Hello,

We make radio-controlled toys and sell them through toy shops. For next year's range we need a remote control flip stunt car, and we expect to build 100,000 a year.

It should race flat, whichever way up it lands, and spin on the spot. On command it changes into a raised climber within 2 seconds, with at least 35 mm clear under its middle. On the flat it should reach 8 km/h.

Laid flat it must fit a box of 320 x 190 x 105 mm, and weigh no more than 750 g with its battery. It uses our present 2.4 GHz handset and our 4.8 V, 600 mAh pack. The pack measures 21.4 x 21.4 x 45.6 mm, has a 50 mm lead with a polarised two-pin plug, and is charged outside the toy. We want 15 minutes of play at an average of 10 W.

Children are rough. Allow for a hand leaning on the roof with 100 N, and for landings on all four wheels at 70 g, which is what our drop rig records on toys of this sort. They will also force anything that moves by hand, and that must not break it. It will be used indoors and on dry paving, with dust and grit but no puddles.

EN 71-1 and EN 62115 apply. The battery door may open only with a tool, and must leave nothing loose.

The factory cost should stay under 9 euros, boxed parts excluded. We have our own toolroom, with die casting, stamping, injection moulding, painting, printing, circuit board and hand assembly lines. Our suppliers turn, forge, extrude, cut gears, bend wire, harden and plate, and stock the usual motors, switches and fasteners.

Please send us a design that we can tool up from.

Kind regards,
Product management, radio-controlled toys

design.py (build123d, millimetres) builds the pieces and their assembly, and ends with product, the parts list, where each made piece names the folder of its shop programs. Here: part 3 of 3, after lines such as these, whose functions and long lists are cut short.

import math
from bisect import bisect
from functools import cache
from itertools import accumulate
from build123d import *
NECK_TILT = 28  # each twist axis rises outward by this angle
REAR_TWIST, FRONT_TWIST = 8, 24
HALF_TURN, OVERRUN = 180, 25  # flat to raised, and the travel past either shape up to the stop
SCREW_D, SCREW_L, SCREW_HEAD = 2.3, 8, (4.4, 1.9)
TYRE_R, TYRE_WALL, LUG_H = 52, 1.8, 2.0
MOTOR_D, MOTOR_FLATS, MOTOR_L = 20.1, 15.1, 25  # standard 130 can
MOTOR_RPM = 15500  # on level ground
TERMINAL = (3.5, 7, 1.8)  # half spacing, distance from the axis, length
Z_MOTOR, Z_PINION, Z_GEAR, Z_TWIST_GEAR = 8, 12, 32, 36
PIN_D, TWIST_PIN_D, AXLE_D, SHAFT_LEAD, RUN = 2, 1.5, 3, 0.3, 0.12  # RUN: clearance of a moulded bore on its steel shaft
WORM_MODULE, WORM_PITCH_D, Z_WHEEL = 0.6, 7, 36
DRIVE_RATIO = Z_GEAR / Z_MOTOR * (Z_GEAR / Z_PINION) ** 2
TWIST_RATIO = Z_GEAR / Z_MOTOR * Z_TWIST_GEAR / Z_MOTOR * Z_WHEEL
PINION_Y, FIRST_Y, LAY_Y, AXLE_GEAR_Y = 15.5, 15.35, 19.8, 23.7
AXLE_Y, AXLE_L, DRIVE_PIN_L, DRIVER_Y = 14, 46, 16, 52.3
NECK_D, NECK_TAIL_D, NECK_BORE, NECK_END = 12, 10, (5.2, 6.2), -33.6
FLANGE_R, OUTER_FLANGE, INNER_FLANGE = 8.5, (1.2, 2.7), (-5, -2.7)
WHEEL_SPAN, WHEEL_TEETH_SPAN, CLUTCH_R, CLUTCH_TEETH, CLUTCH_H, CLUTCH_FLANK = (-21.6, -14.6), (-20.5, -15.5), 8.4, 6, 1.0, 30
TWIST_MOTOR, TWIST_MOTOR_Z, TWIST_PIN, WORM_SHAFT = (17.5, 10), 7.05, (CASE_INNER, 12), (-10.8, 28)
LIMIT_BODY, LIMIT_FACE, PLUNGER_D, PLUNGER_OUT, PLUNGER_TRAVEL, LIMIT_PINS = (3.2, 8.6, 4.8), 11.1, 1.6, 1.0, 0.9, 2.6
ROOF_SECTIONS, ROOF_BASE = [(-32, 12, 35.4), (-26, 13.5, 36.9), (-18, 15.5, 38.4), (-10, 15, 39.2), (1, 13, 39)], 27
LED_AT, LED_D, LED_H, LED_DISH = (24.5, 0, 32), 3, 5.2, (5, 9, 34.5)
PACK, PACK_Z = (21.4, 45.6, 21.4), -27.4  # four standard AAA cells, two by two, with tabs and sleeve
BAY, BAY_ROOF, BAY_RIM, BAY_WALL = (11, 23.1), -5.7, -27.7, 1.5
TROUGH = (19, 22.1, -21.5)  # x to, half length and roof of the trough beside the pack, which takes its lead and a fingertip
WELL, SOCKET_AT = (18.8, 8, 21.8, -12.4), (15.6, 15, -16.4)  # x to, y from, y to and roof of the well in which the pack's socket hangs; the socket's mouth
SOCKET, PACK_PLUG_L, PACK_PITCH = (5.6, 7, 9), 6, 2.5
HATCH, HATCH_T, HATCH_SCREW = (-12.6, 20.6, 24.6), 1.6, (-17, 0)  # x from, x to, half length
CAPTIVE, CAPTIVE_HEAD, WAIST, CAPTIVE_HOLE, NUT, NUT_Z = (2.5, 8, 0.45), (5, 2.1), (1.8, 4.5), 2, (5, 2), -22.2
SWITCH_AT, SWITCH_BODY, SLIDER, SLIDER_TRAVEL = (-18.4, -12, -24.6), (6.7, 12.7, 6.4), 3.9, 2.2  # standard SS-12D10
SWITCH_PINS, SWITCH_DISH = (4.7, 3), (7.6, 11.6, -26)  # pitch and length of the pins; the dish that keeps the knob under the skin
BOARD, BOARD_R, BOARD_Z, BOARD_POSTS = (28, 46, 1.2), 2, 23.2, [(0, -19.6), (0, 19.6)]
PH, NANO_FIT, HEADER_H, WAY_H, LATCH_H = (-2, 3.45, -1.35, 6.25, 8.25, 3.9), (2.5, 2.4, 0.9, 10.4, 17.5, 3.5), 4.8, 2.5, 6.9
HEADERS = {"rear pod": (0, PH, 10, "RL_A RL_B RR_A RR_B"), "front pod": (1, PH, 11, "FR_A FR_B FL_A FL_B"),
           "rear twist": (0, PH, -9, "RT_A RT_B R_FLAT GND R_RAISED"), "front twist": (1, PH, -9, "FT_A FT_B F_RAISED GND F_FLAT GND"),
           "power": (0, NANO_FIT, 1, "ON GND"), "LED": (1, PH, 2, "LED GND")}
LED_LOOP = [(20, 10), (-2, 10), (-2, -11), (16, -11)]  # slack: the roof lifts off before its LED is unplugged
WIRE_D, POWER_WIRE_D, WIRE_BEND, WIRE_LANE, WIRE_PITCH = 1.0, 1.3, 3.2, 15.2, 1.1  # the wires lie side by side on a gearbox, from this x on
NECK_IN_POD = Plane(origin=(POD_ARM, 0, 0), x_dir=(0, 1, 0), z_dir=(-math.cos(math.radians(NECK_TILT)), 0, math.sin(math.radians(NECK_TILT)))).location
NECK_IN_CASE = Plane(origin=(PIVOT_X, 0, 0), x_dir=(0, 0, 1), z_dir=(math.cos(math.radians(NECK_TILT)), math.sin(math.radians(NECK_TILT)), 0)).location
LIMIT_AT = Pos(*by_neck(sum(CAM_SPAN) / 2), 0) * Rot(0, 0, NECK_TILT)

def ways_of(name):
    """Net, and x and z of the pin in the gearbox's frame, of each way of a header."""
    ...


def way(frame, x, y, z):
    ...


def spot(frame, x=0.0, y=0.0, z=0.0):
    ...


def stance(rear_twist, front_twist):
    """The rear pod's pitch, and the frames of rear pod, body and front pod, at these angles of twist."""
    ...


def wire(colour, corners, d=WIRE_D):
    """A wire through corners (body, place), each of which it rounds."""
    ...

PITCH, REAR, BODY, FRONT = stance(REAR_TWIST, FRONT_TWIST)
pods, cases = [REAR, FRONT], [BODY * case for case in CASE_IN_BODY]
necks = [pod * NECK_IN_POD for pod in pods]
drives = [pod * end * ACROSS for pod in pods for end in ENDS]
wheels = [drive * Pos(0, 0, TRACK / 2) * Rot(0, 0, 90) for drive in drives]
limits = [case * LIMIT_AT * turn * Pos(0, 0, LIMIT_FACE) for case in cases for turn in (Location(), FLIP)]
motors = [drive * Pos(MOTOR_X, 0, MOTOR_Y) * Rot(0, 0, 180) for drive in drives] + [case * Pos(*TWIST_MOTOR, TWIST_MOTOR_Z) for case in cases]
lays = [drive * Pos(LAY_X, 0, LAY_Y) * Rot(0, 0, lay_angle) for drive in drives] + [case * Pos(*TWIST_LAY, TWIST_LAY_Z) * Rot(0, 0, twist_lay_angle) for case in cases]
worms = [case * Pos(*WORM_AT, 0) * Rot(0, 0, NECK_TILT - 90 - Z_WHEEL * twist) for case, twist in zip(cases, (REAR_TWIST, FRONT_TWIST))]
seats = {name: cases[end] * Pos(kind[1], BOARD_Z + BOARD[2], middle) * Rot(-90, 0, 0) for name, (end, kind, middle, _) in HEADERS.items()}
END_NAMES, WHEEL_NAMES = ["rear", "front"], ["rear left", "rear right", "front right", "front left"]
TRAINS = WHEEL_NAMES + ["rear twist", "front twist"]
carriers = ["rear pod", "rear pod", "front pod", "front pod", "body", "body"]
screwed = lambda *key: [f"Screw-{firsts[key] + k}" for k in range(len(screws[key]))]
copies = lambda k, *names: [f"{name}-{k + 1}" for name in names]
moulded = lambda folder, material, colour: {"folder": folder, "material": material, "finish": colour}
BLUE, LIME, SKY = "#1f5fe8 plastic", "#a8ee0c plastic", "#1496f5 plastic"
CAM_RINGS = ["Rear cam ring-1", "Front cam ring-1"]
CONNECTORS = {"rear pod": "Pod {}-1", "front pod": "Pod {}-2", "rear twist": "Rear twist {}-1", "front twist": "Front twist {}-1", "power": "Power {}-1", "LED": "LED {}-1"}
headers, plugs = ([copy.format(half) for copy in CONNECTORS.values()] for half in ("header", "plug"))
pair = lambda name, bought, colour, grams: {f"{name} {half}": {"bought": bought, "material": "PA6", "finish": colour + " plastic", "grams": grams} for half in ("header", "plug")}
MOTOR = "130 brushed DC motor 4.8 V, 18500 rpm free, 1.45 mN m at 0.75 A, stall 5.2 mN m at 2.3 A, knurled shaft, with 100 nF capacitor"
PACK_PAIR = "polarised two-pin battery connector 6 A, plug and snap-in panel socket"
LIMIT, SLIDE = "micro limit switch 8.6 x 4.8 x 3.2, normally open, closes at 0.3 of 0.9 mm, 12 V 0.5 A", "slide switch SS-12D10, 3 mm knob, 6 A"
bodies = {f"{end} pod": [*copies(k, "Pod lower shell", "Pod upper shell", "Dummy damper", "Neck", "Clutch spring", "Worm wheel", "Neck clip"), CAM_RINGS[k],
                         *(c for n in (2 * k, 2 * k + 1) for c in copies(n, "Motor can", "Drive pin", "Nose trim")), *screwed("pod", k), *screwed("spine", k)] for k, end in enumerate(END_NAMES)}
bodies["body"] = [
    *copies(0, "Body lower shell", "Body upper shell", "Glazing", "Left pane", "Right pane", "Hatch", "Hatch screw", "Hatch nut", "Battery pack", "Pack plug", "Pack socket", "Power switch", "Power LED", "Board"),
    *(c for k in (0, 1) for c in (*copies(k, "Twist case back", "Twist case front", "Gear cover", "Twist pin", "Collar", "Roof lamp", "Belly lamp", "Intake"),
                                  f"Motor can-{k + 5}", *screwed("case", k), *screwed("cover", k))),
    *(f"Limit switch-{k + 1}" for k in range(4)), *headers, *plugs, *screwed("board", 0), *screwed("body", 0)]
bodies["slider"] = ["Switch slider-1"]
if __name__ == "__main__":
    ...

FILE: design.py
    joints = [
        {"name": "rear twist", "type": "hinge", "on": "rear pod", "moves": "body", "at": spot(necks[0]), "axis": way(necks[0], 0, 0, 1), "range": [REAR_TWIST - OVERRUN, REAR_TWIST + HALF_TURN + OVERRUN]},
        {"name": "front twist", "type": "hinge", "on": "body", "moves": "front pod", "at": spot(necks[1]), "axis": way(necks[1], 0, 0, 1), "range": [-FRONT_TWIST - OVERRUN, HALF_TURN + OVERRUN - FRONT_TWIST]},
        {"name": "power", "type": "slide", "on": "body", "moves": "slider", "at": spot(BODY, *SWITCH_AT), "axis": way(BODY, 0, -1, 0), "range": [0, SLIDER_TRAVEL], "holds_by": ["Switch slider-1", "Power switch-1"]}]
    joins, couples, driven, followers = [], [], [], []

    def shaft(name, members, carrier, frame, axis, drive=None, ratio=None, between=None):
        bodies[name] = members
        joints.append({"name": name, "type": "hinge", "on": carrier, "moves": name, "at": spot(frame), "axis": axis})
        if drive:
            couples.append({"follows": name, "drive": drive, "ratio": ratio, "between": between})

    for k, (name, carrier) in enumerate(zip(TRAINS, carriers)):
        can_k, rotor_k, pinion_k = copies(k, "Motor can", "Motor rotor", "Pinion")
        joins.append([pinion_k, rotor_k, "press"])
        if name in WHEEL_NAMES:
            tyre_k, rim_k, driver_k, axle_k, first_k, lay_k, gear_k = copies(k, "Tyre", "Rim", "Wheel driver", "Half axle", "First gear", "Lay gear", "Axle gear")
            axis = way(pods[k // 2], 0, (1, -1)[k // 2], 0)
            shaft(f"{name} wheel", [tyre_k, rim_k, driver_k, axle_k, gear_k, *screwed("wheel", k)], carrier, wheels[k], axis)
            shaft(f"{name} lay gear", [lay_k], carrier, lays[k], axis, f"{name} wheel", -Z_GEAR / Z_PINION, [lay_k, gear_k])
            shaft(f"{name} first gear", [first_k], carrier, drives[k] * Pos(0, 0, FIRST_Y), axis, f"{name} lay gear", -Z_GEAR / Z_PINION, [first_k, lay_k])
            shaft(f"{name} rotor", [rotor_k, pinion_k], carrier, motors[k], axis, f"{name} first gear", -Z_GEAR / Z_MOTOR, [pinion_k, first_k])
            joins += [[tyre_k, rim_k, "snap"], [gear_k, axle_k, "press"], [driver_k, axle_k, "press"]]  # the tyre's beads are stretched over the flanges into their seats
            # The train passes on 0.85 of the motor's work: 0.035 N m at 0.75 A, and 0.08 at 1.5 A. A turn on the spot takes 0.06.
            driven.append({"joint": f"{name} wheel", "by": [can_k, rotor_k], "rated": 0.035, "peak": 0.08, "speed": round(MOTOR_RPM * 6 / DRIVE_RATIO), "brake": False})
        else:
            end = k - len(WHEEL_NAMES)
            worm_k, shaft_k, wheel_k, lay_k, gear_k = copies(end, "Worm", "Worm shaft", "Worm wheel", "Twist lay gear", "Twist gear")
            axis = way(cases[end], 0, 0, 1)
            shaft(f"{name} worm", [worm_k, shaft_k, gear_k], carrier, worms[end], axis, name, (1, -1)[end] * Z_WHEEL, [worm_k, wheel_k])
            shaft(f"{name} lay gear", [lay_k], carrier, lays[k], axis, f"{name} worm", -Z_TWIST_GEAR / Z_MOTOR, [lay_k, gear_k])
            shaft(f"{name} rotor", [rotor_k, pinion_k], carrier, motors[k], axis, f"{name} lay gear", -Z_GEAR / Z_MOTOR, [pinion_k, lay_k])
            joins += [[worm_k, shaft_k, "press"], [gear_k, shaft_k, "press"], [CAM_RINGS[end], f"Neck-{end + 1}", "press"]]
            # The greased train passes on a fifth of the motor's work, 0.5 N m at stall; the clutch slips first, at 0.3 to 0.4.
            driven.append({"joint": name, "by": [can_k, rotor_k], "rated": 0.25, "peak": 0.35, "speed": round(MOTOR_RPM * 6 / TWIST_RATIO), "brake": False})
    SHAPES = ["flat", "raised", "raised", "flat"]  # what each limit switch reports
    for k, place in enumerate(limits):
        name = f"{END_NAMES[k // 2]} {SHAPES[k]} switch"
        bodies[name] = [f"Limit plunger-{k + 1}"]
        joints.append({"name": name, "type": "slide", "on": "body", "moves": name, "at": spot(place), "axis": way(place, 0, 0, 1), "range": [0, PLUNGER_TRAVEL]})
        followers.append({"joint": name, "between": [f"Limit plunger-{k + 1}", CAM_RINGS[k // 2]], "toward": -1})
        joins.append([f"Limit switch-{k + 1}", f"Twist case {('front', 'back')[k % 2]}-{k // 2 + 1}", "glue"])
    joins += [["Glazing-1", "Body upper shell-1", "glue"], ["Left pane-1", "Body lower shell-1", "glue"], ["Right pane-1", "Body lower shell-1", "glue"],
              ["Power LED-1", "Body upper shell-1", "glue"], ["Power switch-1", "Body lower shell-1", "glue"], ["Body lower shell-1", "Hatch nut-1", "stake"],
              ["Pack socket-1", "Body lower shell-1", "snap"], *([c, "Board-1", "solder"] for c in headers)]
    for k in (0, 1):
        joins += [[f"Nose trim-{2 * k + 1}", f"Pod upper shell-{k + 1}", "glue"], [f"Nose trim-{2 * k + 2}", f"Pod lower shell-{k + 1}", "glue"], [*copies(k, "Dummy damper", "Pod upper shell"), "glue"],
                  [f"Roof lamp-{k + 1}", "Body upper shell-1", "glue"], [f"Belly lamp-{k + 1}", "Body lower shell-1", "glue"]]

    # Supply: 4.8 V from the pack, through its plug and socket, the power switch, the power plug and a 4 A resettable fuse; about 2 A running, 3 A at the wheels' rated torque, 5.6 A with all four stalled.
    # A Schottky diode behind the fuse guards against a reversed pack. The switch is the stop: it cuts every drive.
    # A 3.3 V regulator (30 mA) feeds the controller, the 2.4 GHz radio and the LED; a diode and 100 uF ahead of it bridge the motors' starting dips.
    # Each of the six motors has an H-bridge (1.8 A) and a resettable fuse of its own, which holds 0.75 A and trips within seconds at the 1.75 A of a stall. The controller brakes a motor before it reverses it.
    # Wheel motors: over their pod's plug and four wires through its neck. Their leads come soldered and crimped; the contacts pass the neck, then click into the plug.
    # Twist motors: over the twist plugs, braked when the switch closes. Limit switches: controller inputs, over the same plugs. No brakes, no fan.
    def to_plug(name, net, pole, corners, lift=0.0):
        """Through corners in a gearbox's frame and across its top, into the way of a plug that carries this net (pole 0) or into its return, which is the next way or else the one before (pole 1)."""
        (end, kind, *_), ways, top = HEADERS[name], ways_of(name), BOARD_Z + BOARD[2] + WAY_H
        k = [w[0] for w in ways].index(net)
        _, x, z = ways[k + pole if k + pole < len(ways) else k - pole]
        return [("body", spot(cases[end], *p)) for p in (*corners, (corners[-1][0], top + lift, z), (x + kind[4], top, z))]

    lane = lambda rank: WIRE_LANE + WIRE_PITCH * rank
    shoulder = lambda rank, side: [(lane(rank), 23.2, side), (lane(rank), 25.7, math.copysign(19.8, side))]
    in_body = lambda *corners: [("body", spot(BODY, *p)) for p in corners]
    COLOURS, cables = ("red", "black"), []
    for k, motor in enumerate(motors[:4]):
        end, to_pod, net = k // 2, pods[k // 2].inverse(), "".join(word[0] for word in WHEEL_NAMES[k].upper().split()) + "_A"
        for pole, colour in enumerate(COLOURS):
            in_bore, rank = (0.6 * (2 * (k % 2) - 1), 0.6 * (2 * pole - 1)), 2 * (k % 2) + pole
            x, y, z = spot(to_pod * motor, (2 * pole - 1) * TERMINAL[0], TERMINAL[1], -MOTOR_L - 1)
            mouth, tail = spot(NECK_IN_POD, *in_bore, 27), spot(NECK_IN_CASE, *in_bore, NECK_END - 4 + in_bore[0])
            in_pod = [(carriers[k], spot(pods[end], *p)) for p in ((x, y, z), (x, y, mouth[2]), (x, *mouth[1:]), mouth)]
            cables.append(wire(colour, [*in_pod, *to_plug(f"{END_NAMES[end]} pod", net, pole, [tail, (lane(rank), tail[1], 22.4), *shoulder(rank, 22.4)])]))
    for k in range(4):
        end, side, net = k // 2, (22, -22)[k % 2], f"{END_NAMES[k // 2][0]}_{SHAPES[k]}".upper()
        for pole in (0, 1):
            rank, lift = (6 + pole, -1.3) if side > 0 else (1 - pole if end else pole, 0)
            x, y, z = spot(LIMIT_AT, 0, (1, -1)[rank % 2] * LIMIT_PINS, math.copysign(LIMIT_FACE + LIMIT_BODY[2] + 2.6, side))
            cables.append(wire("yellow" if SHAPES[k] == "flat" else "white", to_plug(f"{END_NAMES[end]} twist", net, pole, [(x, y, z), (x, y, side), *shoulder(rank, side)], lift)))
    for pole, colour in enumerate(COLOURS):
        s, (x, y, z) = 2 * pole - 1, SOCKET_AT
        tag = (TWIST_MOTOR[0] - s * TERMINAL[0], TWIST_MOTOR[1] + TERMINAL[1])
        cables += [wire(colour, to_plug(f"{end} twist", f"{end[0].upper()}T_A", pole, [(*tag, TWIST_MOTOR_Z - MOTOR_L - TERMINAL[2]), (*tag, -23.1), *shoulder(3 - pole, -23.1)], 0.7)) for end in END_NAMES]
        lead, start, floor = x + s * PACK_PITCH / 2, 2 - TROUGH[1] - 0.8 * s, z - PACK_PLUG_L - 4.2
        cables.append(wire(colour, in_body((PACK[0] / 2 - 0.8, start, PACK_Z + 3.4), (lead, start, PACK_Z + 3.4), (lead, 0, floor), (lead, y, floor), (lead, y, z - PACK_PLUG_L)), POWER_WIRE_D))
        _, pin_x, across = ways_of("LED")[pole]
        loop = [(*p, LED_AT[2] - 1.6 + 0.45 * s) for p in LED_LOOP]
        way_in = [(reach, -across, BOARD_Z + BOARD[2] + WAY_H) for reach in (LED_LOOP[-1][0] + 0.5 * s, pin_x + PH[4])]
        cables.append(wire(colour, in_body((LED_AT[0], 1.25 * s, LED_AT[2] - 2.3), *loop, *way_in), 0.8))
    # The power harness lies on the bay's roof: plus from the socket to the switch and on to the board, minus straight to the board.
    (x, y, z), (sx, sy, sz), level, side = SOCKET_AT, SWITCH_AT, BAY_ROOF + BAY_WALL + 1, -24.5
    from_socket = lambda s: [(x, y + s * PACK_PITCH / 2, z + SOCKET[2]), (x, y + s * PACK_PITCH / 2, level), (-0.8 * s, y + s * PACK_PITCH / 2, level)]
    to_power = lambda net, rank: to_plug("power", net, 0, [(lane(rank), 17, side), (lane(rank), 26.5, -13)])
    tag_z, on_y = sz + SWITCH_BODY[2] + SWITCH_PINS[1], sy - SWITCH_PINS[0]
    cables += [wire("red", in_body(*from_socket(1), (-0.8, sy, level), (sx, sy, level), (sx, sy, tag_z)), POWER_WIRE_D),
               wire("red", [*in_body((sx, on_y, tag_z), (sx, on_y, tag_z + 4.4), (sx, side, tag_z + 8)), *to_power("ON", 8.2)], POWER_WIRE_D),
               wire("black", [*in_body(*from_socket(-1), (0.8, sy - 2, level), (sx - 4, sy - 2, level), (sx - 4, side, level)), *to_power("GND", 9.5)], POWER_WIRE_D)]

    def put(what, frame=None, toward=(0, 0, 1), travel=30):
        return {"put": what, "from": way(frame, *toward), "travel": travel} if frame is not None else {"put": what}

    DOWN = (0, 0, -1)
    order = []
    for k, drive in enumerate(drives):
        order += [
            {"group": f"motor {k + 1}", "steps": [put(copies(k, "Motor can", "Motor rotor")), put(copies(k, "Pinion"), drive, travel=12)]},
            {"group": f"train {k + 1}", "steps": [
                put(copies(k, "Half axle")), put(copies(k, "Axle gear"), drive, DOWN, 18), put(copies(k, "First gear"), drive, DOWN, 12), put(copies(k, "Wheel driver"), drive, travel=12),
                put(copies(k, "Lay gear"), drive, (-1, 0, 0), 12), put(copies(k, "Drive pin"), drive, travel=45), put([f"@motor {k + 1}"], drive, (1, 0, 0), 15)]},
            {"group": f"wheel {k + 1}", "steps": [put(copies(k, "Rim")), put(copies(k, "Tyre"), drive, travel=35)]}]

    for k, (pod, case, neck) in enumerate(zip(pods, cases, necks)):
        order += [
            {"group": f"worm {k + 1}", "steps": [put(copies(k, "Worm shaft")), put(copies(k, "Worm"), case, DOWN, 20)]},
            {"group": f"neck {k + 1}", "steps": [put(copies(k, "Neck")), *(put([c], neck, DOWN) for c in (*copies(k, "Clutch spring", "Worm wheel"), CAM_RINGS[k])),
                                                 put(copies(k, "Neck clip"), neck, (-1, 0, 0), 20), put([f"@worm {k + 1}"], case * Rot(0, 0, NECK_TILT), (0, 1, 0), 12)]},
            {"group": f"case front {k + 1}", "steps": [put(copies(k, "Twist case front")), put(copies(2 * k, "Limit switch", "Limit plunger"), case, DOWN, 25), put(copies(k, "Twist pin"), case, travel=22)]},
            {"group": f"pod lower {k + 1}", "steps": [put(copies(k, "Pod lower shell")), put([f"Nose trim-{2 * k + 2}"], pod, (-1, 0, 0), 15), put([f"@train {2 * k + 1}"], pod), put([f"@train {2 * k + 2}"], pod)]},
            {"group": f"pod upper {k + 1}", "steps": [put(copies(k, "Pod upper shell")), put([f"Nose trim-{2 * k + 1}"], pod, (-1, 0, 0), 15), put(copies(k, "Dummy damper"), pod, travel=10)]},
            # Gearbox and pod make one axle unit, which is wired and run on the bench before it goes into the body.
            {"group": f"axle unit {k + 1}", "steps": [
                put(copies(k, "Twist case back")), put(copies(2 * k + 1, "Limit switch", "Limit plunger"), case, travel=25), put(copies(k + 4, "Motor can", "Motor rotor"), case),
                put([f"@neck {k + 1}"], case), put([f"@case front {k + 1}"], case), put(screwed("case", k), case, DOWN),
                *(put([c], case, travel=20) for c in (*copies(k + 4, "Pinion"), *copies(k, "Twist lay gear", "Twist gear", "Gear cover"))), put(screwed("cover", k), case), put(copies(k, "Collar"), case, (1, 0, 0), 45),
                put([f"@pod lower {k + 1}"], pod, DOWN, 45), put([f"@pod upper {k + 1}"], pod, travel=45), put(screwed("pod", k), pod), put(screwed("spine", k), pod, DOWN)]}]
    order += [
        {"group": "board", "steps": [put(["Board-1"]), put(headers, BODY, travel=8)]},
        {"group": "roof", "steps": [put(["Body upper shell-1"]), put(["Glazing-1"], BODY, DOWN, 40), put(["Power LED-1"], BODY, DOWN, 40), put(["Roof lamp-1", "Roof lamp-2"], BODY, travel=20)]},
        put(["Body lower shell-1"]), put(["Left pane-1", "Right pane-1", "Belly lamp-1", "Belly lamp-2"], BODY, DOWN, 25), put(["Hatch nut-1"], BODY, travel=50),
        put(["Power switch-1", "Switch slider-1"], BODY, travel=55), put(["Pack socket-1"], BODY, travel=45),
        put(["Intake-1", "Intake-2"], BODY), put(["@axle unit 1"], BODY, travel=60), put(["@axle unit 2"], BODY, travel=60), put(["@board"], BODY), put(screwed("board", 0), BODY),
        *(put([c], seats[name], (1, 0, 0), 5.5) for name, c in zip(CONNECTORS, plugs)), put(["@roof"], BODY, travel=45), put(screwed("body", 0), BODY, travel=40)]
    for k, drive in enumerate(drives):
        order += [put([f"@wheel {k + 1}"], drive, travel=25), put(screwed("wheel", k), drive, travel=25)]
    swing = {"at": spot(BODY, HATCH[1], 0, BAY_RIM - HATCH_T), "axis": way(BODY, 0, -1, 0), "angle": 25}
    order += [put(["Pack plug-1"], BODY, DOWN, 25), put(["Battery pack-1"], BODY, DOWN, 35), {**put(["Hatch-1"], BODY, (-0.7, 0, -0.7), 15), "turn": swing}, put(["Hatch screw-1"], BODY, DOWN, 15)]

    def twisted(rear_twist, front_twist, seconds):
        pitch = stance(rear_twist, front_twist)[0]
        return {"move": {"rear twist": REAR_TWIST - rear_twist, "front twist": front_twist - FRONT_TWIST, "rock": pitch - PITCH}, "seconds": seconds, "steady": True}

    def driven_to(distance, seconds):
        return {"move": {"roll": distance, **{f"{name} wheel": math.degrees(distance / TYRE_R) for name in WHEEL_NAMES[2:]}}, "seconds": seconds}

    show = [*(twisted(REAR_TWIST * k / 8, FRONT_TWIST * k / 8, 0.1) for k in range(7, -1, -1)), driven_to(200, 1.2),
            *(twisted(-t, t, 0.1) for t in range(10, HALF_TURN + 1, 10)), driven_to(-100, 1.4), {"light": True, "seconds": 0.6}]

    product = {
        "name": "Radio-controlled twist stunt car",
        "yearly": 100000,
        "pieces": {
            "Tyre": moulded("tyre", "TPE", SKY), "Rim": moulded("rim", "ABS", LIME), "Wheel driver": moulded("wheel_driver", "PA6", "white plastic"),
            "Pod upper shell": moulded("pod_upper", "ABS", LIME), "Pod lower shell": moulded("pod_lower", "ABS", LIME),
            "Nose trim": moulded("nose_trim", "ABS", "#e4e6ea paint"), "Dummy damper": moulded("damper", "ABS", "#e4e6ea paint"),
            "Body upper shell": moulded("body_upper", "ABS", BLUE), "Body lower shell": {**moulded("body_lower", "ABS", BLUE), "set": True}, "Hatch": moulded("hatch", "ABS", BLUE),
            "Glazing": moulded("glazing", "ABS", "#21160c plastic"), "Left pane": moulded("left_pane", "ABS", LIME), "Right pane": moulded("right_pane", "ABS", LIME),
            "Intake": moulded("intake", "ABS", "black plastic"),
            "Roof lamp": moulded("lamp", "ABS", "black plastic"), "Belly lamp": moulded("lamp", "ABS", LIME), "Collar": moulded("collar", "TPE", "#7c7f7b plastic"),
            "Pinion": moulded("pinion", "acetal (POM)", "white plastic"), "First gear": moulded("first_gear", "acetal (POM)", "white plastic"),
            "Lay gear": moulded("lay_gear", "PA6", "#e8dc8a plastic"), "Axle gear": moulded("axle_gear", "acetal (POM)", "white plastic"),
            "Twist lay gear": moulded("twist_lay_gear", "PA6", "#e8dc8a plastic"), "Twist gear": moulded("twist_gear", "acetal (POM)", "white plastic"),
            "Worm": moulded("worm", "acetal (POM)", "white plastic"), "Worm wheel": moulded("worm_wheel", "PA6", "#e8dc8a plastic"),
            "Rear cam ring": moulded("rear_cam_ring", "acetal (POM)", "white plastic"), "Front cam ring": moulded("front_cam_ring", "acetal (POM)", "black plastic"),
            "Neck": moulded("neck", "acetal (POM)", LIME), "Twist case back": moulded("twist_case_back", "PA6", "black plastic"),
            "Twist case front": moulded("twist_case_front", "PA6", "black plastic"), "Gear cover": moulded("gear_cover", "ABS", "black plastic"),
            "Half axle": {"folder": "half_axle", "material": "bolt steel 23MnB4", "finish": "nickel"},
            "Worm shaft": {"folder": "worm_shaft", "material": "cold-heading steel C10C", "finish": "nickel"},
            "Clutch spring": {"folder": "clutch_spring", "material": "spring steel", "finish": "steel"},
            "Board": {"folder": "board", "material": "FR4", "finish": "green plastic"},
            "Screw": {"bought": f"TAPPING {SCREW_D}x{SCREW_L}"}, "Neck clip": {"bought": f"DIN6799 {NECK_TAIL_D}"},
            "Drive pin": {"bought": f"ISO2338 {PIN_D}x{DRIVE_PIN_L}"}, "Twist pin": {"bought": f"ISO2338 {TWIST_PIN_D}x{TWIST_PIN[1]}"},
            "Hatch screw": {"bought": f"captive pan-head screw M{CAPTIVE[0]} x {CAPTIVE[1]} with waisted shank", "material": "steel", "finish": "nickel", "grams": 0.5,
                            "threads": [{"male": True, "d": CAPTIVE[0], "pitch": CAPTIVE[2], "from": [0, 0, -WAIST[1]], "to": [0, 0, -CAPTIVE[1]]}]},
            "Hatch nut": {"bought": f"ISO4032 M{CAPTIVE[0]}"},
            "Motor can": {"bought": MOTOR, "material": "steel", "finish": "zinc steel", "grams": 12}, "Motor rotor": {"bought": MOTOR, "material": "steel", "finish": "steel", "grams": 5},
            "Limit switch": {"bought": LIMIT, "material": "PA6", "finish": "black plastic", "grams": 0.3}, "Limit plunger": {"bought": LIMIT, "material": "acetal (POM)", "finish": "red plastic", "grams": 0.02},
            "Power switch": {"bought": SLIDE, "material": "steel", "finish": "nickel", "grams": 0.8}, "Switch slider": {"bought": SLIDE, "material": "PA6", "finish": "black plastic", "grams": 0.1},
            "Power LED": {"bought": "red LED 3 mm 2 V 10 mA, leads cropped", "material": "acrylic", "finish": "#f2300f plastic", "grams": 0.1},
            "Battery pack": {"bought": "NiMH battery pack 4.8 V 600 mAh, 4 x AAA in a square, with PTC strap and 50 mm polarised lead", "material": "steel", "finish": "#2c9a4a plastic", "grams": 50},
            **{name: {"bought": PACK_PAIR, "material": "PA6", "finish": "black plastic", "grams": 0.5} for name in ("Pack plug", "Pack socket")},
            **pair("Pod", "JST PH 4-way side-entry header with keyed plug, 2 A", "white", 0.3), **pair("LED", "JST PH 2-way side-entry header with keyed plug, 2 A", "white", 0.15),
            **pair("Rear twist", "JST PH 5-way side-entry header with keyed plug, 2 A", "white", 0.4), **pair("Front twist", "JST PH 6-way side-entry header with keyed plug, 2 A", "white", 0.45),
            **pair("Power", "Molex Nano-Fit 2-way right-angle header with latching plug, 8 A", "black", 0.4),
        },
        "bodies": bodies, "joins": joins, "joints": joints, "couples": couples, "followers": followers, "drives": driven,
        "springs": [{"copy": f"Clutch spring-{k + 1}", "from": [f"{end} pod", spot(necks[k], 0, 0, WHEEL_SPAN[1])], "to": [f"{end} pod", spot(necks[k], 0, 0, INNER_FLANGE[0])]} for k, end in enumerate(END_NAMES)],
        "bends": [copies(k, "Collar", "Pod lower shell") for k in (0, 1)],
        "rolls": {"along": [1, 0, 0], "wheels": [[f"{name} wheel", f"Tyre-{k + 1}"] for k, name in enumerate(WHEEL_NAMES[:2])]},
        "rocks": {"axis": [0, 1, 0], "centre": spot(REAR), "range": [-2 * NECK_TILT - PITCH, -PITCH]},
        "cables": cables, "order": order, "show": show,
        "spec": {"grams": 700, "volts": 4.8, "watts": 10, "run_hours": 0.25,
                 "loads": [{"on": "Body upper shell-1", "newtons": 100, "way": [0, 0, -1], "at": spot(BODY, -10, 0, ROOF_SECTIONS[3][2])}]},  # a hand leans on the roof, and both axles share its force
    }
